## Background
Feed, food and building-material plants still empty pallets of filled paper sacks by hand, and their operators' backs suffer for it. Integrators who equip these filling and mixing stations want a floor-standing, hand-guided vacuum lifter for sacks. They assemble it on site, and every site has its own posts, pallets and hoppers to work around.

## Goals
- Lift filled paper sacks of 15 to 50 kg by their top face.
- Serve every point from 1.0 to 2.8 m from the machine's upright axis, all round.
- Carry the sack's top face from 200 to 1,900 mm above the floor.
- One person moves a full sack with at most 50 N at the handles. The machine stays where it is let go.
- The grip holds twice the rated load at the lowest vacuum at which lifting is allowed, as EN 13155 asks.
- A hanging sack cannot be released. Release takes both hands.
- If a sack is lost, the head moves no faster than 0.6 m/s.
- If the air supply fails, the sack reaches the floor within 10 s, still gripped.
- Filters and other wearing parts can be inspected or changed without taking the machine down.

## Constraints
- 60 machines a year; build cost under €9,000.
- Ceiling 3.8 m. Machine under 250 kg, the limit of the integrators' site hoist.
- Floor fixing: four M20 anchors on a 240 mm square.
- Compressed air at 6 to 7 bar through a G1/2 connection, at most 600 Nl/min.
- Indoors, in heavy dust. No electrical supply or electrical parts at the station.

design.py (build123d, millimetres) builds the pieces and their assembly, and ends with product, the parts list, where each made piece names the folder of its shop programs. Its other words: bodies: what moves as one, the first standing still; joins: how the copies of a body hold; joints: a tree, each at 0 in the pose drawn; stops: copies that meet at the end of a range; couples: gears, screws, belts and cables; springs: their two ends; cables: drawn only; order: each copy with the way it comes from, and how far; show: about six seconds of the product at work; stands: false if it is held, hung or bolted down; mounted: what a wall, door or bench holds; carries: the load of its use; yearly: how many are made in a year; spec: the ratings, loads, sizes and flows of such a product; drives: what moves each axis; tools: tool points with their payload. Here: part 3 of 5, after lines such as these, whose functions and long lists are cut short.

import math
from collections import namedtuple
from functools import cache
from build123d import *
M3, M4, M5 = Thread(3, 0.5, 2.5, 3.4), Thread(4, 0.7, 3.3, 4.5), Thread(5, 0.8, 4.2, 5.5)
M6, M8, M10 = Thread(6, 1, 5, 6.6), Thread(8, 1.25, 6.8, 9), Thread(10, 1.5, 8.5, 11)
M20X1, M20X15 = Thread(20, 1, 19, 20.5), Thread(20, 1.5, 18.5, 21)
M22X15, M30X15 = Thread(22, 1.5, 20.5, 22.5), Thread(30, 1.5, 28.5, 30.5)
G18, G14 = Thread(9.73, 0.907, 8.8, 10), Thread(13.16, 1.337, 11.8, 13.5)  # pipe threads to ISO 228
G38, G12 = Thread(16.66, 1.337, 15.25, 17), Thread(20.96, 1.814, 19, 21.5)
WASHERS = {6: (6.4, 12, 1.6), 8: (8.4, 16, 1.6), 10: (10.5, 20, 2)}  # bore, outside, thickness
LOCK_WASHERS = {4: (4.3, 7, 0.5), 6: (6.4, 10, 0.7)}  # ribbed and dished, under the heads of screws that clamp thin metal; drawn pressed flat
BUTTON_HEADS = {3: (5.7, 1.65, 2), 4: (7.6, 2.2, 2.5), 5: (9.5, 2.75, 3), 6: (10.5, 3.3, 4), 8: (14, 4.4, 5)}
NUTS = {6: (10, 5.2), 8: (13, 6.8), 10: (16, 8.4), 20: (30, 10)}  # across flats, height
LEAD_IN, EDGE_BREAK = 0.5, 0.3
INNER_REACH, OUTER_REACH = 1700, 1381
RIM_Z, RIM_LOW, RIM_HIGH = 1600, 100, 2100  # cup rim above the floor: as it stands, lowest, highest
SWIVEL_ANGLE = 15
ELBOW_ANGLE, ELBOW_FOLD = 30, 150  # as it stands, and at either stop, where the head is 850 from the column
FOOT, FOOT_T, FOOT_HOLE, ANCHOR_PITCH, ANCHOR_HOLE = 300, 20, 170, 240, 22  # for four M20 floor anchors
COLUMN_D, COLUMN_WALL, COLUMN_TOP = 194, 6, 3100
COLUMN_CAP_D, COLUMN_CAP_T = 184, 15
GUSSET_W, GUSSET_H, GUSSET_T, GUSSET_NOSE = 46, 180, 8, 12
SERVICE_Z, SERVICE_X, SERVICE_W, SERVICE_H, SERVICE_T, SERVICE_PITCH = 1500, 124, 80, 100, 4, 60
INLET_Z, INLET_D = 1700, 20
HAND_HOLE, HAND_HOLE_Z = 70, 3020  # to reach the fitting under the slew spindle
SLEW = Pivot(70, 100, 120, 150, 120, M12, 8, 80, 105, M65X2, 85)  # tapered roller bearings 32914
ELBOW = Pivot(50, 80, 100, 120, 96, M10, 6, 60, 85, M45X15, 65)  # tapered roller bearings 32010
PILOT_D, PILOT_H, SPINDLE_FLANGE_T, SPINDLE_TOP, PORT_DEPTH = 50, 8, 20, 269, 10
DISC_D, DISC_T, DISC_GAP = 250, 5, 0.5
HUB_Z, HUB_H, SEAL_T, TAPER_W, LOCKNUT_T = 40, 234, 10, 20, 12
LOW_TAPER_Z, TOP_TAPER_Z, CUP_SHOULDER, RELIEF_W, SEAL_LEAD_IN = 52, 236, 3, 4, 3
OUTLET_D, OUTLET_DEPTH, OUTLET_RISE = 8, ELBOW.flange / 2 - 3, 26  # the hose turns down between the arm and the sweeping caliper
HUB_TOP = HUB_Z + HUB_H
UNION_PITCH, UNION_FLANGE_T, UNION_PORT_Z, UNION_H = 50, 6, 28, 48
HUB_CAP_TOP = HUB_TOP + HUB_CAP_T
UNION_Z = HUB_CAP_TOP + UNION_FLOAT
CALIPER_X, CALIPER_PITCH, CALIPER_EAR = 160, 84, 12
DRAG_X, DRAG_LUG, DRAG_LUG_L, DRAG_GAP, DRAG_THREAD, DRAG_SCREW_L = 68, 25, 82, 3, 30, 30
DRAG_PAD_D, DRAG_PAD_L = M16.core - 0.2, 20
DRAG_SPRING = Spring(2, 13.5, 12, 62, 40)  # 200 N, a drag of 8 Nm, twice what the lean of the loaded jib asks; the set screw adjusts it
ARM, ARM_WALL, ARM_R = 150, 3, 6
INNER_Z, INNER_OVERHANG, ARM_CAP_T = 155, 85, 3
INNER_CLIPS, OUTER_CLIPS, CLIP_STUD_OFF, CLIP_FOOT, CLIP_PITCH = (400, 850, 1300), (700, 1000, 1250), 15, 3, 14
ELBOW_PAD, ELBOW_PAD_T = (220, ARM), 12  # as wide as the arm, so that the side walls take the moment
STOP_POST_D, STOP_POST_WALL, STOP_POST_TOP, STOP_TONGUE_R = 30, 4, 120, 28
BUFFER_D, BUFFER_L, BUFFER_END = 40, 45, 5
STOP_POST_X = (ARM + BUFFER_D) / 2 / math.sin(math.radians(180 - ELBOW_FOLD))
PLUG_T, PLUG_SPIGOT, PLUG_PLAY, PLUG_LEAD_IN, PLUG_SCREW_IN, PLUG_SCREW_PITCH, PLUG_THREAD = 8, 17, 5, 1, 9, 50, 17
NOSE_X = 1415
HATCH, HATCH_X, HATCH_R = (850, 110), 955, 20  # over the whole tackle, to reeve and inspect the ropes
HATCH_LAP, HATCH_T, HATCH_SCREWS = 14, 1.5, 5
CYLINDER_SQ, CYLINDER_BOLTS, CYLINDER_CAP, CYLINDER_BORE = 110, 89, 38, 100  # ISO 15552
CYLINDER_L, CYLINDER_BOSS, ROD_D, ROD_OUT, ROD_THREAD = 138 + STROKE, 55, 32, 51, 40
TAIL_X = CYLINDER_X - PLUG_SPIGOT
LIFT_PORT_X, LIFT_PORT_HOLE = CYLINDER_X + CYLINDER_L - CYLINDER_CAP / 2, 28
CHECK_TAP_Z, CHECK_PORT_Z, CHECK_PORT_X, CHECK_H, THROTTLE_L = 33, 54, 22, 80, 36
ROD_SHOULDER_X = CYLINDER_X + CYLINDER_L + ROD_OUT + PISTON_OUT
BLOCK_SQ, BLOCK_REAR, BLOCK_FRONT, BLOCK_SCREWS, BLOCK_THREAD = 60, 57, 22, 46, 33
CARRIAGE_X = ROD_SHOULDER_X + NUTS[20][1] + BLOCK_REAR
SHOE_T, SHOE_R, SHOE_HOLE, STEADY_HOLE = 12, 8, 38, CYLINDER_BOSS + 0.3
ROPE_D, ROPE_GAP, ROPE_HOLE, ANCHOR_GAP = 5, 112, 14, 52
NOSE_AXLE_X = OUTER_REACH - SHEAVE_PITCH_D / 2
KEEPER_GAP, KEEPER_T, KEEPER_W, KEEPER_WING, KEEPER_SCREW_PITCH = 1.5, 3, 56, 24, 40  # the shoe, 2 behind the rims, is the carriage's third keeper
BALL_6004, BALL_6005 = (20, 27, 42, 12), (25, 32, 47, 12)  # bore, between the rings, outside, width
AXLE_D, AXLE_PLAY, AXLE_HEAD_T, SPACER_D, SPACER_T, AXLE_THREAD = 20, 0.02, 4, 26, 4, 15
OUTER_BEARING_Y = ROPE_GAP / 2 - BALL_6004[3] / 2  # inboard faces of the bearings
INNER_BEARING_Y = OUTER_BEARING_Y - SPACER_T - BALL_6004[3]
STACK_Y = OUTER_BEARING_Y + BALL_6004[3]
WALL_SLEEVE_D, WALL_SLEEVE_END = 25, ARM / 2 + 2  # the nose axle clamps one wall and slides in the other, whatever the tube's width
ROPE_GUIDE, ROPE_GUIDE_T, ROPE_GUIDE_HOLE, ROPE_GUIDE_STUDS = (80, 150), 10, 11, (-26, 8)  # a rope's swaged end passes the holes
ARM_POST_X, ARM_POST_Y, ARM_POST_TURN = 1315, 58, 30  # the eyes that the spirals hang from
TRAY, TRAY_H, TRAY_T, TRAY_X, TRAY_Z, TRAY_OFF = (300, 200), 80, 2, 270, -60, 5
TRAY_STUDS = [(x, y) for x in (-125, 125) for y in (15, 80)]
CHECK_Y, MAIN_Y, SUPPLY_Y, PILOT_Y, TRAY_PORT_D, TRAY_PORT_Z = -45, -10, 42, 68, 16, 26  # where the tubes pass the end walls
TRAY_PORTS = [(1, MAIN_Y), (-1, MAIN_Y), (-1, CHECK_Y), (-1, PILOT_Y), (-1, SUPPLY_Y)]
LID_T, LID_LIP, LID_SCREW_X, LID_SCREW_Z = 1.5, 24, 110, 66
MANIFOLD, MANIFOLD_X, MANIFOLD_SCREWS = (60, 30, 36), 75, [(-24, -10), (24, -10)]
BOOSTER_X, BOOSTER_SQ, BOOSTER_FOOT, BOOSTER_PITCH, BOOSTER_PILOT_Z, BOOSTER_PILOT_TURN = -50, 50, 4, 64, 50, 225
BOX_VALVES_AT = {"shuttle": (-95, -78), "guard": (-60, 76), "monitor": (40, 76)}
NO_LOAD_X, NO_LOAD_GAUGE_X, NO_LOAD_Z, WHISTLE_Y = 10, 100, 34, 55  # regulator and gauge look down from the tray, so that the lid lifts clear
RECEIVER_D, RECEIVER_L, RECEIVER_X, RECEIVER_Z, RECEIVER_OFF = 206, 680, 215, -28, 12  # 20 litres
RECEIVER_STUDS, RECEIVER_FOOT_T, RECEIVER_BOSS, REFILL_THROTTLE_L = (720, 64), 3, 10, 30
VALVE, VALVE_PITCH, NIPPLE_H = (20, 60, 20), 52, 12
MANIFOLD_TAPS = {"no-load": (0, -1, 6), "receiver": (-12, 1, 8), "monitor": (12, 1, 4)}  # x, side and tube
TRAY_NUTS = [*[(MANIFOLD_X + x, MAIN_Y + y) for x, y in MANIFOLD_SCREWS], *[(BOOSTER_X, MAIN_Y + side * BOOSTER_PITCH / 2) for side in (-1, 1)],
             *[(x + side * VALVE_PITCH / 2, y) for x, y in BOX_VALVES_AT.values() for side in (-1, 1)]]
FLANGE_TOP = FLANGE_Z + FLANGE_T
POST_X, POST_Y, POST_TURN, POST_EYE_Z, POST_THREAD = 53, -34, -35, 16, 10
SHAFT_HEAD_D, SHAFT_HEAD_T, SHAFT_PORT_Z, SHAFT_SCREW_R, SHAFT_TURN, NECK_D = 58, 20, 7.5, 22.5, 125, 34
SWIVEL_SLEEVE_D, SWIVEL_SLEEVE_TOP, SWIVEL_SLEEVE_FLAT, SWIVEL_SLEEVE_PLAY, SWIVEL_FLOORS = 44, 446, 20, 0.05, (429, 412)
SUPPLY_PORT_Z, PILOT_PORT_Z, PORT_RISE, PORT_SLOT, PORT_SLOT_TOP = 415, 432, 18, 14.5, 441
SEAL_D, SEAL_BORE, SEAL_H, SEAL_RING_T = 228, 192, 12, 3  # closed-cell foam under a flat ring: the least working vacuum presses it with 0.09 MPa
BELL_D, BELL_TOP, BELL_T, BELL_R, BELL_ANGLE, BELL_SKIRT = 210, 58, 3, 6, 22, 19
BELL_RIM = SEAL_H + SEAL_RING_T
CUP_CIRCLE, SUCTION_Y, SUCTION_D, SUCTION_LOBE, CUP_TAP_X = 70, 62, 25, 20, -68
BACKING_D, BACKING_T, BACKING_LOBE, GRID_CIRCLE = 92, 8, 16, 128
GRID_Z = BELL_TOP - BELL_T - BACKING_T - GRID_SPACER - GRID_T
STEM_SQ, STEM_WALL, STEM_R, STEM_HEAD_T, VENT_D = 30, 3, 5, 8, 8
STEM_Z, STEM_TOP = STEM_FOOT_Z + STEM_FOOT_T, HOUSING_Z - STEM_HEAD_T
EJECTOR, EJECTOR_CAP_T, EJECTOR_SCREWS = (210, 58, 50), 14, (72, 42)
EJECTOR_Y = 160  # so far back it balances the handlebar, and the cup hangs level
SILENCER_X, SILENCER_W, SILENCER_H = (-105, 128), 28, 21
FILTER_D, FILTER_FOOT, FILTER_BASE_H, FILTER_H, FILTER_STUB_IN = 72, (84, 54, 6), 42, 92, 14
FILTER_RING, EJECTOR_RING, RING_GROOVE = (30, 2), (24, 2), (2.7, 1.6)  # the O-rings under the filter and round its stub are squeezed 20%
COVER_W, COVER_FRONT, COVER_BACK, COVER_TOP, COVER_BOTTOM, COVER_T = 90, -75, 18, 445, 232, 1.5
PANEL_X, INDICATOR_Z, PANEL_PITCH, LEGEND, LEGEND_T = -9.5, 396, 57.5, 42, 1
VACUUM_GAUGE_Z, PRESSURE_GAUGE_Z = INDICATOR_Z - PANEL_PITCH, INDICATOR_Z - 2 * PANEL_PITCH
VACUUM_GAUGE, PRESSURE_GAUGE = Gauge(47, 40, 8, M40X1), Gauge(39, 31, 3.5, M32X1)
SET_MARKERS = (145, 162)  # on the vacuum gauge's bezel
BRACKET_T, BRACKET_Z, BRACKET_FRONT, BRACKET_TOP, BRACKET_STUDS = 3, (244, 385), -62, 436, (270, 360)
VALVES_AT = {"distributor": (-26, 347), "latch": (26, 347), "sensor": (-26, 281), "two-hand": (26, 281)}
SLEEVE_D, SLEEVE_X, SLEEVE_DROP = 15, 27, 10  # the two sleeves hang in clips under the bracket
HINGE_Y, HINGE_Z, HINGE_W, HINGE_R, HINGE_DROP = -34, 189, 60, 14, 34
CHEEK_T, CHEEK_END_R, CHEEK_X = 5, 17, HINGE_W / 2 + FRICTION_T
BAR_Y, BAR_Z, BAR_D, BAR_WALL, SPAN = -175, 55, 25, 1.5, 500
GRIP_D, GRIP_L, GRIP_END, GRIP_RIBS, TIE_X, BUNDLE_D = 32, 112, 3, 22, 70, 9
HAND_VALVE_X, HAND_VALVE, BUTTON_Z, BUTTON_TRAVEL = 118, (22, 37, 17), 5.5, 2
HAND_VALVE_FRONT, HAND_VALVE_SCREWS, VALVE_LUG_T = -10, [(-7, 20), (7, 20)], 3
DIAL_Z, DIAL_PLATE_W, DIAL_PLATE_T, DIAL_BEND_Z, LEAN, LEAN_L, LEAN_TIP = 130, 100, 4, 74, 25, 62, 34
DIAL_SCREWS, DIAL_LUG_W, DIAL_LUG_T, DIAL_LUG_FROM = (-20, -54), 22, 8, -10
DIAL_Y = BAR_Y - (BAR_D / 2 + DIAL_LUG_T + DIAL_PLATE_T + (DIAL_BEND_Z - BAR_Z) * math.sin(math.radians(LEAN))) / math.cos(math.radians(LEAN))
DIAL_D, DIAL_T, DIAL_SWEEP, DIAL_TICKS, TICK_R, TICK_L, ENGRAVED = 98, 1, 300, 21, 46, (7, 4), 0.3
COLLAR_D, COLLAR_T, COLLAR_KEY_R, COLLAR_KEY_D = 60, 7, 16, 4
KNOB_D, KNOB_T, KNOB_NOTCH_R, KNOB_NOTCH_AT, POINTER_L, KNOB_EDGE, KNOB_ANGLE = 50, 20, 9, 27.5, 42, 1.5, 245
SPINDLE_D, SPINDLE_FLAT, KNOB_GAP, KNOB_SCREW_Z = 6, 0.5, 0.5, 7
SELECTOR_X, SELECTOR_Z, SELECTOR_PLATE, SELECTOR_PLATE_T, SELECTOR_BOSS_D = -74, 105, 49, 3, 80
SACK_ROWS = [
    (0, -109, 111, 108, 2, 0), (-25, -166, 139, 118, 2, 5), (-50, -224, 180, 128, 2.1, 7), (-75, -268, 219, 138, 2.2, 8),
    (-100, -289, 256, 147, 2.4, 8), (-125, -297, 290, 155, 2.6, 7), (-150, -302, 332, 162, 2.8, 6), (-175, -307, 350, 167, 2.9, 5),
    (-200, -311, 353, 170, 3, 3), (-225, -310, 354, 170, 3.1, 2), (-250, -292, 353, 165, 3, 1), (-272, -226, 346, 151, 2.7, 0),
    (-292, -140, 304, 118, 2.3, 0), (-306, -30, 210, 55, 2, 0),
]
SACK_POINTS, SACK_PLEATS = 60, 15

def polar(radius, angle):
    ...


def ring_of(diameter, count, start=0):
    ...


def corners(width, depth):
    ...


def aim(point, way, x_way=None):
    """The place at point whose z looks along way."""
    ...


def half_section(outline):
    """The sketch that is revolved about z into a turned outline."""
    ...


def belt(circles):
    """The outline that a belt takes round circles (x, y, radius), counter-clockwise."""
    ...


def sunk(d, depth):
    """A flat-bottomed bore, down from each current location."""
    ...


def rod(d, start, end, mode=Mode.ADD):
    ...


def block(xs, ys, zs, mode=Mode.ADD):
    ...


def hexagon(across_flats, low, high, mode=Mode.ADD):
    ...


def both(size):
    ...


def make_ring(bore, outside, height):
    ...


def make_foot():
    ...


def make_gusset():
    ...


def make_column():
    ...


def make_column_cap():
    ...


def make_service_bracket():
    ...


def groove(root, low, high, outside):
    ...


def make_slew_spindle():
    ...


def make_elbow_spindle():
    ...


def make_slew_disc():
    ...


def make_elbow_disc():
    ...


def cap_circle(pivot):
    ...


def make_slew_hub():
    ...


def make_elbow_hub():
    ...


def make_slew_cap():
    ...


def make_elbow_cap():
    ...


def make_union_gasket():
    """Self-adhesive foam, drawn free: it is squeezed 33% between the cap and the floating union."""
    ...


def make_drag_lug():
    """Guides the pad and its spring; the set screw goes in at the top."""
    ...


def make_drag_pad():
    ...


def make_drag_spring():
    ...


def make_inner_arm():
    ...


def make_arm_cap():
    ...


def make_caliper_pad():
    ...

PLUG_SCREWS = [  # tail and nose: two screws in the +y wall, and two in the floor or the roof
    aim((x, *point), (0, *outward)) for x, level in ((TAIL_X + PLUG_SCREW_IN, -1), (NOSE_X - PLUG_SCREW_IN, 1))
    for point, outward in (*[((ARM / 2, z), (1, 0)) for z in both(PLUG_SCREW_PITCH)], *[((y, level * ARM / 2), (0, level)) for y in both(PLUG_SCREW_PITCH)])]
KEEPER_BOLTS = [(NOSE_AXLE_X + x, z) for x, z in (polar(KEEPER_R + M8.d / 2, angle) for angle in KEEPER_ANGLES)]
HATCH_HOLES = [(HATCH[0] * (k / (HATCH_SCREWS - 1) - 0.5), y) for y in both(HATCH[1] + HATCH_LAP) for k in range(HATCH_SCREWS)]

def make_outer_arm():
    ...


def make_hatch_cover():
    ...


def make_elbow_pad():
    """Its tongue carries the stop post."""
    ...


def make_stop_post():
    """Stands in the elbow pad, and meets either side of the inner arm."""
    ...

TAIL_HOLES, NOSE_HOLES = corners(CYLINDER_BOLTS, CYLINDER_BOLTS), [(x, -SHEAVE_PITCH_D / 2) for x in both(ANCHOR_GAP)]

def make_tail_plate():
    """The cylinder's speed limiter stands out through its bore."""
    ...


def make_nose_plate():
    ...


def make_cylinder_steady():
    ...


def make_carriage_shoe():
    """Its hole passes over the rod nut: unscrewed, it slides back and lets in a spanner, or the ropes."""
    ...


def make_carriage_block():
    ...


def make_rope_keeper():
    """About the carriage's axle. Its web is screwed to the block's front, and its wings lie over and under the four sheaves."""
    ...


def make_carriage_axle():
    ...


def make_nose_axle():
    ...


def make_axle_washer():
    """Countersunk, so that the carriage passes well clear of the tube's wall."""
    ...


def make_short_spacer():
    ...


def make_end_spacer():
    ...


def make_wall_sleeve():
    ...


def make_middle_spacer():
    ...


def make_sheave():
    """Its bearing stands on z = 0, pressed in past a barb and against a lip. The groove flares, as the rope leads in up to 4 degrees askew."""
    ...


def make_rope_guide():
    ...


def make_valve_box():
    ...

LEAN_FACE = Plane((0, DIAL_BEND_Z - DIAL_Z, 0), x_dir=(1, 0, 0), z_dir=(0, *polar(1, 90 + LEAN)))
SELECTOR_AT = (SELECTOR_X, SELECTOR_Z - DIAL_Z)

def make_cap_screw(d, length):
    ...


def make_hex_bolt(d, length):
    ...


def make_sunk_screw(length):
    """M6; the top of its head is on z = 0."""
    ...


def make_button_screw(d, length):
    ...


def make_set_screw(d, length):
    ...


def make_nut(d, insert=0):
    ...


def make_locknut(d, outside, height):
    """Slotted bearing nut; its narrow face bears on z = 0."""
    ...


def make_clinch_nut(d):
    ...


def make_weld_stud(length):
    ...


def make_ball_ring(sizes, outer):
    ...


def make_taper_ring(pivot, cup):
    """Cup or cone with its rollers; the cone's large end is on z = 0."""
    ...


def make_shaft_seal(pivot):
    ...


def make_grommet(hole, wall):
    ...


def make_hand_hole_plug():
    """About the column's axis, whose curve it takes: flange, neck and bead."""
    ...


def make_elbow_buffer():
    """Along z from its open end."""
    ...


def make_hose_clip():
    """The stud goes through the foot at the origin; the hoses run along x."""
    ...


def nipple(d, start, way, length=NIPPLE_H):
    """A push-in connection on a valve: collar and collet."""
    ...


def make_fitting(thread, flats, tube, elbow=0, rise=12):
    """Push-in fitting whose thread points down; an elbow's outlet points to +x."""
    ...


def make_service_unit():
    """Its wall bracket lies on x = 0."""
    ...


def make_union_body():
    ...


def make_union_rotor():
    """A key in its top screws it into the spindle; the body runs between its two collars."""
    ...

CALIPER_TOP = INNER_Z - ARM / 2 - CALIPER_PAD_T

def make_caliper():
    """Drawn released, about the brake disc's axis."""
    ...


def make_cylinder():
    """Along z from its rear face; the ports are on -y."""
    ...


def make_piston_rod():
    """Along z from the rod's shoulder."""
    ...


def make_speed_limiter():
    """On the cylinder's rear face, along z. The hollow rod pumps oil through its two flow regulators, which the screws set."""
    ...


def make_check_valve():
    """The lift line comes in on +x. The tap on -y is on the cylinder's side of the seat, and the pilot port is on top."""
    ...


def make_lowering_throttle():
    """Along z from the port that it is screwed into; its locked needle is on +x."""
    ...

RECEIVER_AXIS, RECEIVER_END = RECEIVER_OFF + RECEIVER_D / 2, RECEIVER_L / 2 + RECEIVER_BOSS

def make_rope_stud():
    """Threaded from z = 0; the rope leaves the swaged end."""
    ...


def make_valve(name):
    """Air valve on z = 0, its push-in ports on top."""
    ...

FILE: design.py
def make_manifold():
    """The 10 mm line runs through it along x."""
    length, width, height = MANIFOLD
    with BuildPart() as manifold:
        block(both(length), both(width), (0, height))
        for side in (-1, 1):
            nipple(16, (side * length / 2, 0, TRAY_PORT_Z - TRAY_T), (side, 0, 0))
        for x, side, tube in MANIFOLD_TAPS.values():
            nipple(tube + 4, (x, side * width / 2, TRAY_PORT_Z - TRAY_T), (0, side, 0))
        with Locations(MANIFOLD_SCREWS):
            Hole(M4.clear / 2)
    return manifold.part


def make_booster():
    """Supply enters on +x and lift pressure leaves on -x; the pilot port is on the dome."""
    with BuildPart() as booster:
        block(both(BOOSTER_SQ), both(BOOSTER_PITCH + 12), (0, BOOSTER_FOOT))
        block(both(BOOSTER_SQ), both(BOOSTER_SQ), (BOOSTER_FOOT, 40))
        rod(BOOSTER_SQ - 2, (0, 0, 40), (0, 0, 60))
        for side in (-1, 1):
            nipple(16, (side * BOOSTER_SQ / 2, 0, TRAY_PORT_Z - TRAY_T), (side, 0, 0))
        nipple(10, (*polar(BOOSTER_SQ / 2 - 3, BOOSTER_PILOT_TURN), BOOSTER_PILOT_Z), (*polar(1, BOOSTER_PILOT_TURN), 0), NIPPLE_H + 3)
        with GridLocations(0, BOOSTER_PITCH, 1, 2):
            Hole(M4.clear / 2)
    return booster.part


NO_LOAD_PORTS = {"in": (1, -8, 6), "gauge": (1, 10, 4), "out": (-1, 0, 6)}  # side, y and tube


def make_no_load_regulator():
    """Its shoulder bears on z = 0, behind the panel."""
    with BuildPart() as regulator:
        block(both(42), both(42), (-50, 0))
        rod(M30X15.d, (0, 0, 0), (0, 0, 12))
        revolve(half_section([(0, 12), (28, 12), (28, 40, 3), (0, 40)]), Axis.Z)
        for side, y, tube in NO_LOAD_PORTS.values():
            nipple(tube + 4, (21 * side, y, -36), (side, 0, 0))
    return regulator.part


GAUGE_DEPTH, DIAL_FACE_T, ARBOR_D = 24, 0.6, 2


@cache
def make_gauge_case(gauge):
    bezel, window, height, thread = gauge
    floor = height - 4
    with BuildPart() as case:
        revolve(half_section([(0, -GAUGE_DEPTH), (thread.d, -GAUGE_DEPTH, 1), (thread.d, 0), (bezel, 0), (bezel, height, 1.2), (window, height), (window - 3, floor), (0, floor)]), Axis.Z)
        rod(ARBOR_D, (0, 0, floor), (0, 0, floor + DIAL_FACE_T + 1.5))
        nipple(9, (0, 0, -GAUGE_DEPTH), (0, 0, -1), 10)
        if gauge is PRESSURE_GAUGE:
            for y in both((bezel + window) / 2):
                rod(2.6, (0, y, height - 2), (0, y, height + 0.6))
        else:
            for angle in SET_MARKERS:
                with Locations(Rot(0, 0, angle)):
                    block((window / 2, bezel / 2 + 1), both(3), (height - 3, height + 1.2))
    return case.part


@cache
def make_gauge_face(gauge):
    radius = gauge.window / 2 - 1.5
    with BuildPart() as face:
        with BuildSketch(Plane.XY.offset(gauge.height - 4)):
            Circle(radius)
            Circle(ARBOR_D / 2 + 0.2, mode=Mode.SUBTRACT)
        extrude(amount=DIAL_FACE_T)
        with BuildSketch(Plane.XY.offset(gauge.height - 4 + DIAL_FACE_T)):
            with PolarLocations(radius - 2.5, 11, -45, 270, endpoint=True):
                Rectangle(3, 0.6)
        extrude(amount=-ENGRAVED, mode=Mode.SUBTRACT)
    return face.part


@cache
def make_gauge_needle(gauge):
    with BuildPart() as needle:
        with BuildSketch(Plane.XY.offset(gauge.height - 4 + DIAL_FACE_T)):
            Polygon((-6, -1.2), (gauge.window / 2 - 5, -0.4), (gauge.window / 2 - 5, 0.4), (-6, 1.2), align=None)
            Circle(2.4)
            Circle(ARBOR_D / 2, mode=Mode.SUBTRACT)
        extrude(amount=1.2)
    return needle.part


def make_indicator():
    with BuildPart() as indicator:
        revolve(half_section([(0, -26), (M22X15.d, -26, 1), (M22X15.d, 0), (25, 0), (25, 5, 1), (18, 5), (18, 2), (0, 2)]), Axis.Z)
        nipple(9, (0, 0, -26), (0, 0, -1), 10)
    return indicator.part


def make_indicator_lens():
    with BuildPart() as lens:
        with BuildSketch(Plane.XZ):
            with BuildLine():
                Polyline((0, 10), (0, 2), (9, 2), (9, 5))
                TangentArc((0, 10), (9, 5), tangent=(1, 0))
            make_face()
        revolve(axis=Axis.Z)
    return lens.part


REGULATOR_NECK = SELECTOR_PLATE_T + DIAL_PLATE_T + DIAL_T + COLLAR_T
SPINDLE_OUT = REGULATOR_NECK + KNOB_GAP + KNOB_T


def make_load_regulator():
    with BuildPart() as regulator:
        revolve(half_section([(0, -58), (40, -58, 2), (40, -32), (46, -32), (46, -22), (36, -20), (36, 0), (M20X1.d, 0), (M20X1.d, REGULATOR_NECK),
                              (SPINDLE_D + 0.04, REGULATOR_NECK), (SPINDLE_D + 0.04, -12), (0, -12)]), Axis.Z)
        for x in (-10, 10):
            nipple(9, (x, 0, -58), (0, 0, -1), 10)
    return regulator.part


def make_regulator_spindle():
    """Its flat, on +x, takes the knob's set screw."""
    with BuildPart() as spindle:
        revolve(half_section([(0, -12), (SPINDLE_D - 0.02, -12), (SPINDLE_D - 0.02, SPINDLE_OUT, LEAD_IN), (0, SPINDLE_OUT)]), Axis.Z)
        block((SPINDLE_D / 2 - SPINDLE_FLAT, SPINDLE_D), both(SPINDLE_D), (REGULATOR_NECK + 3, REGULATOR_NECK + 13), Mode.SUBTRACT)
    return spindle.part


def make_selector():
    with BuildPart() as selector:
        revolve(half_section([(0, -16), (M22X15.d, -16, 1), (M22X15.d, 0), (28, 0), (28, 7, 1.5), (20.1, 7), (20.1, 2), (8.04, 2), (8.04, -10), (0, -10)]), Axis.Z)
    return selector.part


def make_selector_lever():
    with BuildPart() as lever:
        revolve(half_section([(0, -10), (8, -10), (8, 2), (20, 2), (20, 8), (0, 8)]), Axis.Z)
        with BuildSketch(Plane.XY.offset(7.2)):
            SlotOverall(30, 7)
        extrude(amount=11, taper=3)
        block((-2, 12), both(1.6), (17.7, 19), Mode.SUBTRACT)  # index line
    return lever.part


def make_selector_valve():
    """Screws on the selector's barrel from behind the panel, which it clamps at z = 0."""
    with BuildPart() as valve:
        block(both(30), both(32), (-36, 0))
        sunk(M22X15.d, 16)
        for y in (-8, 8):
            nipple(9, (0, y, -36), (0, 0, -1), 10)
    return valve.part


@cache
def make_hand_valve():
    """Seated on z = 0 over the handlebar's axis; its button points to -y."""
    width, depth, height = HAND_VALVE
    with BuildPart() as valve:
        with BuildSketch():
            with Locations((0, HAND_VALVE_FRONT + depth / 2)):
                RectangleRounded(width, depth, 1.5)
        extrude(amount=height)
        nipple(8, (0, HAND_VALVE_FRONT + depth, height / 2), (0, 1, 0), 8)
        rod(5.04, (0, HAND_VALVE_FRONT, BUTTON_Z), (0, HAND_VALVE_FRONT + 12, BUTTON_Z), Mode.SUBTRACT)
        rod(8.04, (0, HAND_VALVE_FRONT + 4, BUTTON_Z), (0, HAND_VALVE_FRONT + 12 + BUTTON_TRAVEL, BUTTON_Z), Mode.SUBTRACT)
        with Locations(HAND_VALVE_SCREWS):
            Hole(M3.clear / 2)
    return valve.part


@cache
def make_button():
    """Along z from the valve's face; its collar rests against the valve's inner shoulder."""
    with BuildPart() as button:
        revolve(half_section([(0, -12), (8, -12), (8, -4), (5, -4), (5, BUTTON_TRAVEL), (12, BUTTON_TRAVEL), (12, BUTTON_TRAVEL + 6, 1.5), (0, BUTTON_TRAVEL + 6)]), Axis.Z)
    return button.part


@cache
def make_valve_silencer():
    with BuildPart() as silencer:
        hexagon(7, 0, 3)
        revolve(half_section([(0, 3), (6.6, 3), (5, 9, 1), (0, 9)]), Axis.Z)
    return silencer.part


@cache
def make_valve_elbow():
    """Stands on the valve's side at z = 0; its outlet points to +x."""
    with BuildPart() as elbow:
        revolve(half_section([(0, 0), (10, 0), (10, 11, 1.5), (0, 11)]), Axis.Z)
        nipple(8, (0, 0, 6), (1, 0, 0))
    return elbow.part


def make_ejector():
    length, depth, height = EJECTOR
    with BuildPart() as ejector:
        with BuildSketch(Plane.YZ):
            with Locations((0, height / 2)):
                RectangleRounded(depth, height, 2)
        extrude(amount=length / 2, both=True)
        with Locations(aim((0, -depth / 2, height / 2), (0, -1, 0))):  # the filter's stub plugs in here
            sunk(EJECTOR_RING[0] + 0.2, depth / 2)
            with Locations((0, 0, (RING_GROOVE[0] - FILTER_STUB_IN) / 2)):
                sunk(EJECTOR_RING[0] + 2 * RING_GROOVE[1], RING_GROOVE[0])
        rod(14, (-length / 2, 0, height / 2), (length / 2, 0, height / 2), Mode.SUBTRACT)  # the nozzles' chamber
        for x, d in ((-70, 12), (-50, 9)):  # supply, blow-off pilot
            nipple(d, (x, depth / 2, height / 2), (0, 1, 0))
        with GridLocations(*EJECTOR_SCREWS, 2, 2):
            Hole(M5.clear / 2)
    return ejector.part


@cache
def make_ejector_cap():
    with BuildPart() as cap:
        with BuildSketch():
            RectangleRounded(EJECTOR[1], EJECTOR[2], 2)
        extrude(amount=EJECTOR_CAP_T)
        with Locations((0, 0, EJECTOR_CAP_T)), GridLocations(EJECTOR[1] - 14, EJECTOR[2] - 14, 2, 2):
            sunk(7.5, 1)
    return cap.part


def make_ejector_silencer():
    with BuildPart() as silencer:
        with BuildSketch(Plane.YZ.offset(SILENCER_X[0])):
            with Locations((0, SILENCER_H / 2)):
                RectangleRounded(SILENCER_W, SILENCER_H, 4)
        extrude(amount=SILENCER_X[1] - SILENCER_X[0])
        for z in (5, 9, 13):  # exhaust slots
            block((SILENCER_X[1] - 3, SILENCER_X[1]), both(SILENCER_W - 10), (z - 1, z + 1), Mode.SUBTRACT)
    return silencer.part


def make_vacuum_filter():
    """Its foot seals round the cup's port on z = 0, and the stub on +y plugs into the ejector."""
    length, width, thickness = FILTER_FOOT
    stub = (0, EJECTOR_Y - EJECTOR[1] / 2 + FILTER_STUB_IN - SUCTION_Y, EJECTOR[2] / 2)
    with BuildPart() as base:
        with BuildSketch():
            RectangleRounded(length, width, 4)
        extrude(amount=thickness)
        rod(FILTER_D, (0, 0, thickness), (0, 0, FILTER_BASE_H))
        rod(EJECTOR_RING[0], (0, 0, stub[2]), stub)
        chamfer(base.faces().sort_by(Axis.Y)[-1].edges(), 1)
        rod(SUCTION_D, (0, 0, 0), (0, 0, FILTER_BASE_H), Mode.SUBTRACT)
        rod(20, (0, 0, stub[2]), stub, Mode.SUBTRACT)
        groove(FILTER_RING[0], 0, RING_GROOVE[1], FILTER_RING[0] + 2 * RING_GROOVE[0])
        with GridLocations(*EJECTOR_SCREWS, 2, 2):
            Hole(M5.clear / 2)
    return base.part


def make_filter_bowl():
    """Comes off by hand, upward, to change the element."""
    with BuildPart() as bowl:
        revolve(half_section([(FILTER_D - 6, FILTER_BASE_H), (FILTER_D, FILTER_BASE_H), (FILTER_D, FILTER_H, 4), (0, FILTER_H), (0, FILTER_H - 3), (FILTER_D - 6, FILTER_H - 3, 3)]), Axis.Z)
        with Locations((0, 0, FILTER_H - 16)), PolarLocations(FILTER_D / 2, 12, 15):
            Box(2, 4, 20)
    return bowl.part


@cache
def make_hose_post():
    """An eye along x that holds a spiral's tail."""
    with BuildPart() as post:
        rod(M6.d, (0, 0, -POST_THREAD), (0, 0, 0))
        hexagon(11, 0, 6)
        rod(8, (0, 0, 6), (0, 0, 10))
        rod(14, (-5, 0, POST_EYE_Z), (5, 0, POST_EYE_Z))
        rod(8.6, (-5, 0, POST_EYE_Z), (5, 0, POST_EYE_Z), Mode.SUBTRACT)
    return post.part


@cache
def make_grip():
    """Along z from its open end."""
    pitch, bore = (GRIP_L - 20) / GRIP_RIBS, BAR_D - 0.4
    ribs = [(d, 8 + pitch * (k + share)) for k in range(GRIP_RIBS) for d, share in ((GRIP_D, 0), (GRIP_D - 0.8, 0.25), (GRIP_D, 0.5))]
    with BuildPart() as grip:
        revolve(half_section([(bore, 0), (GRIP_D, 0, 0.8), *ribs, (GRIP_D, GRIP_L), (0, GRIP_L), (0, GRIP_L - GRIP_END), (bore, GRIP_L - GRIP_END)]), Axis.Z)
        fillet(grip.faces().sort_by(Axis.Z)[-1].edges(), 4)
    return grip.part


@cache
def make_cable_tie():
    """Round the handlebar and the tubes behind it."""
    bundle = (BAR_D + BUNDLE_D) / 2
    with BuildPart() as tie:
        with BuildSketch():
            add(belt([(0, 0, BAR_D / 2 + 1.2), (bundle, 0, BUNDLE_D / 2 + 1.2)]))
            with Locations((bundle + BUNDLE_D / 2 + 2, 0)):
                Rectangle(5, 6)
            add(belt([(0, 0, BAR_D / 2), (bundle, 0, BUNDLE_D / 2)]), mode=Mode.SUBTRACT)
        extrude(amount=2.2, both=True)
    return tie.part


OUTER_Z = COLUMN_TOP - ELBOW_PAD_T - ARM / 2
SPIRAL_TOP = OUTER_Z - ARM / 2 - ROPE_GUIDE_T - RIM_Z


def spiral_path(spiral):
    """The centre line by quarter turns, up from z = 0: the lowest turns lie closed under their own weight, and the others open out."""
    tube, outside, pitch, turns, closed, bottom, hand = spiral
    radius, stretch = (outside - tube) / 2, SPIRAL_TOP - bottom - tube - turns * pitch
    rises = [tube / 2 + k / 2 * pitch + stretch * (max(k / 2 - closed, 0) / (turns - closed)) ** 1.5 for k in range(2 * turns + 1)]
    points = [Vector(radius, 0, rises[0])]
    for k, (low, high) in enumerate(zip(rises, rises[1:])):
        side = (-1) ** k
        points += [Vector(0, side * hand * math.hypot(radius, (high - low) / 2), (low + high) / 2), Vector(-side * radius, 0, high)]
    return points


def make_spiral(spiral):
    points = spiral_path(spiral)
    with BuildPart() as hose:
        with BuildLine() as path:
            for k in range(0, len(points) - 1, 2):
                ThreePointArc(points[k:k + 3])
        with BuildSketch(Plane(points[0], x_dir=(1, 0, 0), z_dir=(0, spiral.hand, 0))):
            Circle(spiral.tube / 2)
        sweep(path=path.line)
    return hose.part


def sack_outline(z, left, right, half_depth, fullness, pleat):
    points = []
    for k in range(SACK_POINTS):
        turn = 2 * math.pi * k / SACK_POINTS
        x, y = [math.copysign(abs(v) ** (2 / fullness), v) for v in (math.cos(turn), math.sin(turn))]
        fold = pleat * math.sin(SACK_PLEATS * turn + 2 * math.sin(3 * turn))
        points.append(Vector((left + right) / 2 + x * (right - left) / 2, y * (half_depth + fold), z))
    return Face(Wire([Edge.make_spline(points, periodic=True, parameters=list(range(SACK_POINTS + 1)))]))


def make_sack():
    """It hangs from the seal at z = 0. The vacuum draws it a third of the way into the foam, and its top up into the cup as far as the grid."""
    top, pressed = GRID_Z - BUTTON_HEADS[5][1], (SEAL_D - 12, SEAL_H / 3)
    with BuildPart() as sack:
        loft([sack_outline(*row) for row in SACK_ROWS], ruled=True)
        revolve(half_section([(0, -1), (pressed[0], -1), pressed, (SEAL_BORE, pressed[1]), (SEAL_BORE, BELL_RIM), (SEAL_BORE + 6, BELL_RIM), (SEAL_BORE + 4, BELL_RIM + 5),
                              (GRID_CIRCLE + 20, top), (0, top)]), Axis.Z)
    return sack.part


# ================================================================ places
UP, DOWN, LEFT, RIGHT, FRONT, BACK = (0, 0, 1), (0, 0, -1), (-1, 0, 0), (1, 0, 0), (0, -1, 0), (0, 1, 0)
OUTER_HEADING = 270 + SWIVEL_ANGLE
INNER_HEADING = OUTER_HEADING + ELBOW_ANGLE
HEAD = Pos(0, 0, RIM_Z)
HANGER = HEAD * Rot(0, 0, SWIVEL_ANGLE)
OUTER = Pos(*polar(-OUTER_REACH, OUTER_HEADING), OUTER_Z) * Rot(0, 0, OUTER_HEADING)
ELBOW_SEAT = OUTER * Pos(0, 0, ARM / 2 + ELBOW_PAD_T)
ELBOW_HUB = ELBOW_SEAT * Rot(0, 0, ELBOW_ANGLE + 180)
SLEW_HUB = ELBOW_HUB * Pos(INNER_REACH, 0, 0) * Rot(0, 0, 180)
SLEW_SEAT = SLEW_HUB * Rot(0, 0, -INNER_HEADING)
FLOOR = SLEW_SEAT * Pos(0, 0, -COLUMN_TOP)
INNER = SLEW_HUB * Pos(0, 0, INNER_Z)
SERVICE = FLOOR * Pos(SERVICE_X, 0, SERVICE_Z)
ELBOW_OUTLET = ELBOW_SEAT * aim((0, ELBOW.flange / 2, SPINDLE_FLANGE_T / 2), BACK, DOWN)
HUBS, SEATS = (SLEW_HUB, ELBOW_HUB), (SLEW_SEAT, ELBOW_SEAT)
TAPERS = (Pos(0, 0, LOW_TAPER_Z), Pos(0, 0, TOP_TAPER_Z + TAPER_W) * Rot(180, 0, 0))
DRAGS = [hub * Pos(DRAG_X, (ARM + DRAG_LUG) / 2, SPINDLE_FLANGE_T + DISC_T) for hub in HUBS]
STOP_POST = ELBOW_SEAT * Pos(STOP_POST_X, 0, 0)
CLIPS = [*[INNER * Pos(x, CLIP_STUD_OFF, ARM / 2) for x in INNER_CLIPS], *[OUTER * aim((x, ARM / 2, CLIP_STUD_OFF), BACK, LEFT) for x in OUTER_CLIPS]]

TAIL = OUTER * aim((TAIL_X, 0, 0), RIGHT, BACK)
NOSE = OUTER * aim((NOSE_X, 0, 0), LEFT, FRONT)
CYLINDER = TAIL * Pos(0, 0, PLUG_SPIGOT)
ROD_END = OUTER * aim((ROD_SHOULDER_X, 0, 0), RIGHT, BACK)
CARRIAGE_SHOE = OUTER * aim((CARRIAGE_X - BLOCK_REAR - SHOE_T, 0, 0), RIGHT, BACK)
CARRIAGE = OUTER * Pos(CARRIAGE_X, 0, 0)
CHECK_VALVE = OUTER * aim((LIFT_PORT_X, 0, -CYLINDER_SQ / 2), DOWN, RIGHT)
THROTTLE = CHECK_VALVE * aim((CHECK_PORT_X, 0, CHECK_PORT_Z), RIGHT, UP)
HATCH_AT = OUTER * Pos(HATCH_X, 0, ARM / 2)
KEEPER_NUTS = [OUTER * aim((x, -ARM / 2, z), FRONT, RIGHT) for x, z in KEEPER_BOLTS]
AXLES = [OUTER * aim((x, 0, 0), FRONT, RIGHT) for x in (CARRIAGE_X, NOSE_AXLE_X)]
SIDES = (Pos(), Rot(180, 0, 0))
SHEAVES = [axle * side * seat for axle in AXLES for seat in (Pos(0, 0, OUTER_BEARING_Y - SPACER_T) * Rot(180, 0, 0), Pos(0, 0, OUTER_BEARING_Y)) for side in SIDES]
ROPE_GUIDE_AT = OUTER * Pos(OUTER_REACH, 0, -ARM / 2 - ROPE_GUIDE_T)
ARM_POSTS = [OUTER * aim((ARM_POST_X, side * ARM_POST_Y, -ARM / 2), DOWN, (*polar(1, side * ARM_POST_TURN), 0)) for side in (-1, 1)]
ANCHOR_OUT = PLUG_T + 20  # the studs set each rope's length by 10 either way
VALVE_BOX = OUTER * aim((TRAY_X, ARM / 2 + TRAY_OFF, TRAY_Z), BACK, LEFT)
MANIFOLD_AT, BOOSTER_AT = [VALVE_BOX * Pos(x, MAIN_Y, TRAY_T) for x in (MANIFOLD_X, BOOSTER_X)]
NO_LOAD = VALVE_BOX * aim((NO_LOAD_X, TRAY_T - TRAY[1] / 2, NO_LOAD_Z), FRONT, RIGHT)
WHISTLE = VALVE_BOX * aim((TRAY[0] / 2, WHISTLE_Y, TRAY_PORT_Z), RIGHT, FRONT)
RECEIVER = OUTER * aim((RECEIVER_X, -ARM / 2, RECEIVER_Z), FRONT, RIGHT)
REFILL_THROTTLE = RECEIVER * aim((RECEIVER_END, 0, RECEIVER_AXIS), RIGHT, FRONT)
RECEIVER_VALVE = REFILL_THROTTLE * Pos(0, 0, REFILL_THROTTLE_L)

ROPES = [HANGER * Pos(x, 0, 0) for x in both(ROPE_GAP)]
FLANGE_POSTS = [HANGER * Pos(x, POST_Y, FLANGE_TOP) * Rot(0, 0, turn) for x, turn in ((-POST_X, POST_TURN), (POST_X, 180))]
SHAFT = HANGER * Pos(0, 0, FLANGE_TOP) * Rot(0, 0, SHAFT_TURN)
SUPPLY_INLET = SHAFT * aim((SHAFT_HEAD_D / 2, 0, SHAFT_PORT_Z), RIGHT, (0, *polar(1, 165)))
PILOT_OUTLET = SHAFT * aim((-SHAFT_HEAD_D / 2, 0, SHAFT_PORT_Z), LEFT, (0, *polar(1, 10)))
SUPPLY_COUPLING, PILOT_COUPLING = HANGER * aim((-31, -47, 551), (6, -1, 5)), HANGER * aim((22, -35, 549), (-3, 0, 2))
SUPPLY_ELBOW = HEAD * aim((0, SWIVEL_SLEEVE_FLAT, SUPPLY_PORT_Z), BACK, (-2, 0, 1))
PILOT_ELBOW = HEAD * aim((0, SWIVEL_SLEEVE_FLAT, PILOT_PORT_Z), BACK, (2, 0, -1))
FILTER_AT, EJECTOR_AT, CUP_TAP = HEAD * Pos(0, SUCTION_Y, STEM_Z), HEAD * Pos(0, EJECTOR_Y, STEM_Z), HEAD * Pos(CUP_TAP_X, 0, BELL_TOP)
BACKING_Z = BELL_TOP - BELL_T - BACKING_T
VALVES = {**{name: VALVE_BOX * Pos(x, y, TRAY_T) * Rot(0, 0, 90) for name, (x, y) in BOX_VALVES_AT.items()},
          **{name: HEAD * aim((x, STEM_SQ / 2, z), FRONT, RIGHT) for name, (x, z) in VALVES_AT.items()}}
SLEEVE_CLIPS = [HEAD * Pos(x, (STEM_SQ + BRACKET_T) / 2, BRACKET_Z[0]) for x in (-SLEEVE_X, SLEEVE_X)]
INDICATOR, VACUUM_DIAL, PRESSURE_DIAL = [HEAD * aim((PANEL_X, COVER_FRONT, z), FRONT, RIGHT) for z in (INDICATOR_Z, VACUUM_GAUGE_Z, PRESSURE_GAUGE_Z)]
PRESSURE_DIALS = (PRESSURE_DIAL, VALVE_BOX * aim((NO_LOAD_GAUGE_X, -TRAY[1] / 2, NO_LOAD_Z), FRONT, RIGHT))
BEHIND_PANEL, BEHIND_TRAY = [Pos(0, 0, -wall) * Rot(180, 0, 0) for wall in (COVER_T, TRAY_T)]
TRAY_FEET = [VALVE_BOX * Pos(x, y, -TRAY_OFF) for x, y in TRAY_STUDS]
SHORT_STUDS = [  # each weld stud, and the thickness that its nut clamps
    *[(place, CLIP_FOOT) for place in CLIPS], *[(HEAD * aim((0, STEM_SQ / 2, z), BACK), BRACKET_T) for z in BRACKET_STUDS],
    *[(RECEIVER * Pos(x, y), RECEIVER_FOOT_T) for x, y in corners(*RECEIVER_STUDS)]]

LONG_STUDS = [*[(place, TRAY_OFF + TRAY_T) for place in TRAY_FEET], *[(ROPE_GUIDE_AT * aim((x, 0, ROPE_GUIDE_T), DOWN), ROPE_GUIDE_T) for x in ROPE_GUIDE_STUDS]]
STUDS = SHORT_STUDS + LONG_STUDS
ON_LOCK_WASHER = {d: Pos(0, 0, thickness) for d, (_, _, thickness) in LOCK_WASHERS.items()}
HATCH_SEATS = [HATCH_AT * Pos(x, y, HATCH_T) for x, y in HATCH_HOLES]
END_PLATE_SEATS = [OUTER * place for place in PLUG_SCREWS]
KEEPER_SEATS = [CARRIAGE * aim((BLOCK_FRONT + KEEPER_T, 0, z), RIGHT) for z in both(KEEPER_SCREW_PITCH)]
LID_SEATS = [VALVE_BOX * aim((x, y, LID_SCREW_Z), (0, y, 0)) for x, y in corners(2 * LID_SCREW_X, TRAY[1] + 2 * LID_T)]

HINGE = HEAD * aim((0, HINGE_Y, HINGE_Z), LEFT, FRONT)
FORK = CHEEK_X + CHEEK_T
BAR = HEAD * Pos(0, BAR_Y, BAR_Z)
DIAL = HEAD * aim((0, DIAL_Y, DIAL_Z), FRONT, RIGHT)
DIAL_FOOT = DIAL * Location(LEAN_FACE)
DIAL_PLATE_SEATS = [DIAL_FOOT * Pos(0, y, 0) for y in DIAL_SCREWS]
REGULATOR = DIAL * Pos(0, 0, -DIAL_PLATE_T - SELECTOR_PLATE_T)
KNOB = DIAL * Pos(0, 0, DIAL_T + COLLAR_T + KNOB_GAP) * Rot(0, 0, KNOB_ANGLE)
SELECTOR = DIAL * Pos(*SELECTOR_AT, -DIAL_PLATE_T)
SELECTOR_VALVE = SELECTOR * Pos(0, 0, -SELECTOR_PLATE_T)
TIES = [BAR * aim((x, 0, 0), RIGHT, BACK) for x in (-TIE_X, TIE_X)]
HAND_VALVES = [BAR * Pos(x, 0, 0) * Rot(0, turn, 0) * Pos(0, 0, BAR_D / 2 + VALVE_LUG_T) for x, turn in ((HAND_VALVE_X, 0), (HAND_VALVE_X, 180), (-HAND_VALVE_X, 180))]
BUTTONS = [valve * aim((0, HAND_VALVE_FRONT, BUTTON_Z), FRONT) for valve in HAND_VALVES]
VALVE_SILENCERS = [HAND_VALVES[k] * aim((side * HAND_VALVE[0] / 2, -3, 6), (side, 0, 0)) for k, side in ((0, 1), (0, -1), (1, -1), (2, 1))]
VALVE_ELBOWS = [HAND_VALVES[k] * aim((side * HAND_VALVE[0] / 2, 12, 11), (side, 0, 0), BACK) for k, side in ((0, 1), (1, -1), (1, 1), (2, 1))]

if __name__ == "__main__":
    assembly = Compound(children=[
        FLOOR * make_foot(),  # Foot-1
        FLOOR * Pos(0, 0, FOOT_T) * make_column(),  # Column-1
        *[FLOOR * Rot(0, 0, turn) * Pos(COLUMN_D / 2, GUSSET_T / 2, FOOT_T) * Rot(90, 0, 0) * make_gusset() for turn in range(0, 360, 90)],  # Gusset
        SLEW_SEAT * Pos(0, 0, -COLUMN_CAP_T) * make_column_cap(),  # Column cap-1
        SERVICE * make_service_bracket(),  # Service bracket-1
        SERVICE * make_service_unit(),  # Service unit-1
        *[SERVICE * aim((4, 0, z), RIGHT) * make_cap_screw(6, 16) for z in both(SERVICE_PITCH)],  # Service screw
        *[SERVICE * aim((-SERVICE_T, 0, z), LEFT) * make_nut(6, 1.8) for z in both(SERVICE_PITCH)],  # Service nut
        FLOOR * Pos(0, 0, HAND_HOLE_Z) * make_hand_hole_plug(),  # Hand hole plug-1
        FLOOR * aim((COLUMN_D / 2, 0, INLET_Z), RIGHT) * make_grommet(INLET_D, COLUMN_WALL + 0.5),  # Column grommet-1

        SLEW_SEAT * make_slew_spindle(),  # Slew spindle-1
        SLEW_SEAT * aim((0, 0, -PILOT_H), DOWN) * make_fitting(G38, 19, 12),  # Slew inlet-1
        SLEW_SEAT * Pos(0, 0, SPINDLE_FLANGE_T) * make_slew_disc(),  # Slew disc-1
        *[SLEW_SEAT * Pos(x, y, SPINDLE_FLANGE_T + DISC_T) * make_hex_bolt(12, 40) for x, y in ring_of(SLEW.circle, SLEW.screws)],  # Slew screw
        SLEW_HUB * Pos(0, 0, HUB_Z) * make_shaft_seal(SLEW),  # Slew seal-1
        *[SLEW_SEAT * place * make_taper_ring(SLEW, False) for place in TAPERS],  # Slew cone
        *[SLEW_HUB * place * make_taper_ring(SLEW, True) for place in TAPERS],  # Slew cup
        SLEW_SEAT * Pos(0, 0, TOP_TAPER_Z + TAPER_W) * make_locknut(SLEW.nut.d, SLEW.nut_d, LOCKNUT_T),  # Slew locknut-1
        SLEW_HUB * Pos(0, 0, HUB_Z) * make_slew_hub(),  # Slew hub-1
        SLEW_HUB * Pos(0, 0, HUB_TOP) * make_slew_cap(),  # Slew cap-1

        INNER * make_inner_arm(),  # Inner arm-1
        *[hub * aim((-INNER_OVERHANG, 0, INNER_Z), LEFT, FRONT) * make_arm_cap() for hub in HUBS],  # Arm cap
        *[hub * Pos(CALIPER_X, 0, CALIPER_TOP) * make_caliper_pad() for hub in HUBS],  # Caliper pad
        *[hub * make_caliper() for hub in HUBS],  # Caliper
        *[hub * aim((CALIPER_X, y, CALIPER_TOP - CALIPER_EAR), DOWN) * make_cap_screw(8, 20) for hub in HUBS for y in both(CALIPER_PITCH)],  # Caliper screw
        *[hub * Pos(x, y, HUB_CAP_TOP) * make_cap_screw(5, 16) for hub, pivot in zip(HUBS, (SLEW, ELBOW)) for x, y in ring_of(cap_circle(pivot), 4, 45)],  # Hub cap screw
        *[hub * Pos(0, 0, UNION_Z) * make_union_body() for hub in HUBS],  # Union body
        *[seat * Pos(0, 0, SPINDLE_TOP) * make_union_rotor() for seat in SEATS],  # Union rotor
        *[hub * Pos(0, y, HUB_CAP_TOP) * make_cap_screw(5, 10) for hub in HUBS for y in both(UNION_PITCH)],  # Union screw
        *[hub * Pos(0, 0, HUB_CAP_TOP) * make_union_gasket() for hub in HUBS],  # Union gasket
        *[place * Pos(0, 0, DRAG_GAP) * make_drag_lug() for place in DRAGS],  # Drag lug
        *[place * make_drag_pad() for place in DRAGS],  # Drag pad
        *[place * Pos(0, 0, DRAG_PAD_L) * make_drag_spring() for place in DRAGS],  # Drag spring
        *[place * Pos(0, 0, DRAG_PAD_L + DRAG_SPRING.fitted + DRAG_SCREW_L) * make_set_screw(16, DRAG_SCREW_L) for place in DRAGS],  # Drag screw
        *[place * make_hose_clip() for place in CLIPS],  # Hose clip
        *[place * make_weld_stud(12) for place, _ in SHORT_STUDS],  # Weld stud
        *[place * make_weld_stud(20) for place, _ in LONG_STUDS],  # Long weld stud
        *[place * Pos(0, 0, grip) * make_ring(*WASHERS[6]) for place, grip in STUDS],  # Stud washer
        *[place * Pos(0, 0, grip + WASHERS[6][2]) * make_nut(6, 1.8) for place, grip in STUDS],  # Stud nut

        ELBOW_HUB * Pos(0, 0, HUB_Z) * make_elbow_hub(),  # Elbow hub-1
        ELBOW_HUB * Pos(0, 0, HUB_TOP) * make_elbow_cap(),  # Elbow cap-1
        ELBOW_HUB * Pos(0, 0, HUB_Z) * make_shaft_seal(ELBOW),  # Elbow seal-1
        *[ELBOW_SEAT * place * make_taper_ring(ELBOW, False) for place in TAPERS],  # Elbow cone
        *[ELBOW_HUB * place * make_taper_ring(ELBOW, True) for place in TAPERS],  # Elbow cup
        ELBOW_SEAT * Pos(0, 0, TOP_TAPER_Z + TAPER_W) * make_locknut(ELBOW.nut.d, ELBOW.nut_d, LOCKNUT_T),  # Elbow locknut-1
        ELBOW_SEAT * make_elbow_spindle(),  # Elbow spindle-1
        ELBOW_SEAT * aim((0, 0, -PILOT_H), DOWN) * make_set_screw(G38.d, PORT_DEPTH - 1),  # Spindle plug-1
        ELBOW_OUTLET * make_fitting(G14, 17, 10, 20, OUTLET_RISE),  # Elbow outlet-1
        ELBOW_SEAT * Pos(0, 0, SPINDLE_FLANGE_T) * make_elbow_disc(),  # Elbow disc-1
        *[ELBOW_SEAT * Pos(x, y, SPINDLE_FLANGE_T + DISC_T) * make_hex_bolt(10, 35) for x, y in ring_of(ELBOW.circle, ELBOW.screws)],  # Elbow screw

        OUTER * make_outer_arm(),  # Outer arm-1
        OUTER * Pos(0, 0, ARM / 2) * make_elbow_pad(),  # Elbow pad-1
        STOP_POST * Pos(0, 0, -ELBOW_PAD_T) * make_stop_post(),  # Stop post-1
        STOP_POST * aim((0, 0, STOP_POST_TOP + BUFFER_END - BUFFER_L), UP) * make_elbow_buffer(),  # Elbow buffer-1
        HATCH_AT * make_hatch_cover(),  # Hatch cover-1
        *[place * make_ring(*LOCK_WASHERS[4]) for place in HATCH_SEATS],  # Hatch lock washer
        *[place * ON_LOCK_WASHER[4] * make_button_screw(4, 6) for place in HATCH_SEATS],  # Hatch screw
        TAIL * make_tail_plate(),  # Tail plate-1
        NOSE * make_nose_plate(),  # Nose plate-1
        *[place * make_ring(*LOCK_WASHERS[6]) for place in END_PLATE_SEATS],  # End plate lock washer
        *[place * ON_LOCK_WASHER[6] * make_button_screw(6, 16) for place in END_PLATE_SEATS],  # End plate screw
        CYLINDER * make_cylinder(),  # Lift cylinder-1
        CYLINDER * Rot(180, 0, 0) * make_speed_limiter(),  # Speed limiter-1
        *[TAIL * aim((x, y, -PLUG_T), DOWN) * make_cap_screw(10, 40) for x, y in TAIL_HOLES],  # Cylinder screw
        CYLINDER * Pos(0, 0, CYLINDER_L) * make_cylinder_steady(),  # Cylinder steady-1
        *[CYLINDER * Pos(x, y, CYLINDER_L + SHOE_T) * make_ring(*WASHERS[10]) for x, y in TAIL_HOLES],  # Steady washer
        *[CYLINDER * Pos(x, y, CYLINDER_L + SHOE_T + WASHERS[10][2]) * make_cap_screw(10, 30) for x, y in TAIL_HOLES],  # Steady screw
        CHECK_VALVE * make_check_valve(),  # Check valve-1
        THROTTLE * make_lowering_throttle(),  # Lowering throttle-1
        ROD_END * make_piston_rod(),  # Piston rod-1
        ROD_END * make_nut(20),  # Rod nut-1
        CARRIAGE * make_carriage_block(),  # Carriage block-1
        CARRIAGE * make_rope_keeper(),  # Rope keeper-1
        *[place * make_ring(*LOCK_WASHERS[6]) for place in KEEPER_SEATS],  # Keeper lock washer
        *[place * ON_LOCK_WASHER[6] * make_cap_screw(6, 12) for place in KEEPER_SEATS],  # Keeper screw
        *[place * aim((0, 0, -ARM), DOWN) * make_cap_screw(8, 170) for place in KEEPER_NUTS],  # Keeper bolt
        *[place * make_nut(8, 2.4) for place in KEEPER_NUTS],  # Keeper nut
        CARRIAGE_SHOE * make_carriage_shoe(),  # Carriage shoe-1
        *[CARRIAGE_SHOE * aim((x, y, 0), DOWN) * make_ring(*WASHERS[6]) for x, y in corners(BLOCK_SCREWS, BLOCK_SCREWS)],  # Shoe washer
        *[CARRIAGE_SHOE * aim((x, y, -WASHERS[6][2]), DOWN) * make_cap_screw(6, 25) for x, y in corners(BLOCK_SCREWS, BLOCK_SCREWS)],  # Shoe screw
        AXLES[0] * Pos(0, 0, -STACK_Y) * make_carriage_axle(),  # Carriage axle-1
        AXLES[1] * Pos(0, 0, -ARM / 2) * make_nose_axle(),  # Nose axle-1
        *[axle * Pos(0, 0, end) * make_axle_washer() for axle, end in zip(AXLES, (STACK_Y, WALL_SLEEVE_END))],  # Axle washer
        *[axle * Pos(0, 0, end + AXLE_HEAD_T) * make_sunk_screw(16) for axle, end in zip(AXLES, (STACK_Y, WALL_SLEEVE_END))],  # Axle screw
        *[AXLES[k] * side * Pos(0, 0, y - SPACER_T) * make_short_spacer() for k, y in ((0, INNER_BEARING_Y), (0, OUTER_BEARING_Y), (1, OUTER_BEARING_Y)) for side in SIDES],  # Short spacer
        AXLES[1] * SIDES[1] * Pos(0, 0, STACK_Y) * make_end_spacer(),  # End spacer-1
        AXLES[1] * Pos(0, 0, STACK_Y) * make_wall_sleeve(),  # Wall sleeve-1
        AXLES[1] * Pos(0, 0, -INNER_BEARING_Y) * make_middle_spacer(),  # Middle spacer-1
        *[place * make_sheave() for place in SHEAVES],  # Sheave
        *[place * make_ball_ring(BALL_6004, True) for place in SHEAVES],  # Sheave bearing outer
        *[place * make_ball_ring(BALL_6004, False) for place in SHEAVES],  # Sheave bearing inner
        *[NOSE * Pos(x, y, -ANCHOR_OUT) * make_rope_stud() for x, y in NOSE_HOLES],  # Rope stud
        *[NOSE * Pos(x, y, z) * make_nut(10) for z in (0, -PLUG_T - NUTS[10][1]) for x, y in NOSE_HOLES],  # Rope nut
        ROPE_GUIDE_AT * make_rope_guide(),  # Rope guide-1

        VALVE_BOX * make_valve_box(),  # Valve box-1
        *[place * make_ring(8.4, 16, TRAY_OFF) for place in TRAY_FEET],  # Box spacer
        *[VALVE_BOX * aim((x, y, 0), DOWN) * make_clinch_nut(4) for x, y in TRAY_NUTS],  # Clinch nut
        *[VALVE_BOX * aim((x, y, LID_SCREW_Z), (0, -y, 0)) * make_clinch_nut(4) for x, y in corners(2 * LID_SCREW_X, TRAY[1] - 2 * TRAY_T)],  # Clinch nut
        *[VALVE_BOX * aim((end * TRAY[0] / 2, y, TRAY_PORT_Z), (end, 0, 0)) * make_grommet(TRAY_PORT_D, TRAY_T) for end, y in TRAY_PORTS],  # Box grommet
        MANIFOLD_AT * make_manifold(),  # Manifold-1
        *[MANIFOLD_AT * Pos(x, y, MANIFOLD[2]) * make_cap_screw(4, 40) for x, y in MANIFOLD_SCREWS],  # Manifold screw
        BOOSTER_AT * make_booster(),  # Booster-1
        *[BOOSTER_AT * Pos(0, y, BOOSTER_FOOT) * make_cap_screw(4, 8) for y in both(BOOSTER_PITCH)],  # Booster screw
        VALVES["shuttle"] * make_valve("shuttle"),  # Shuttle valve-1
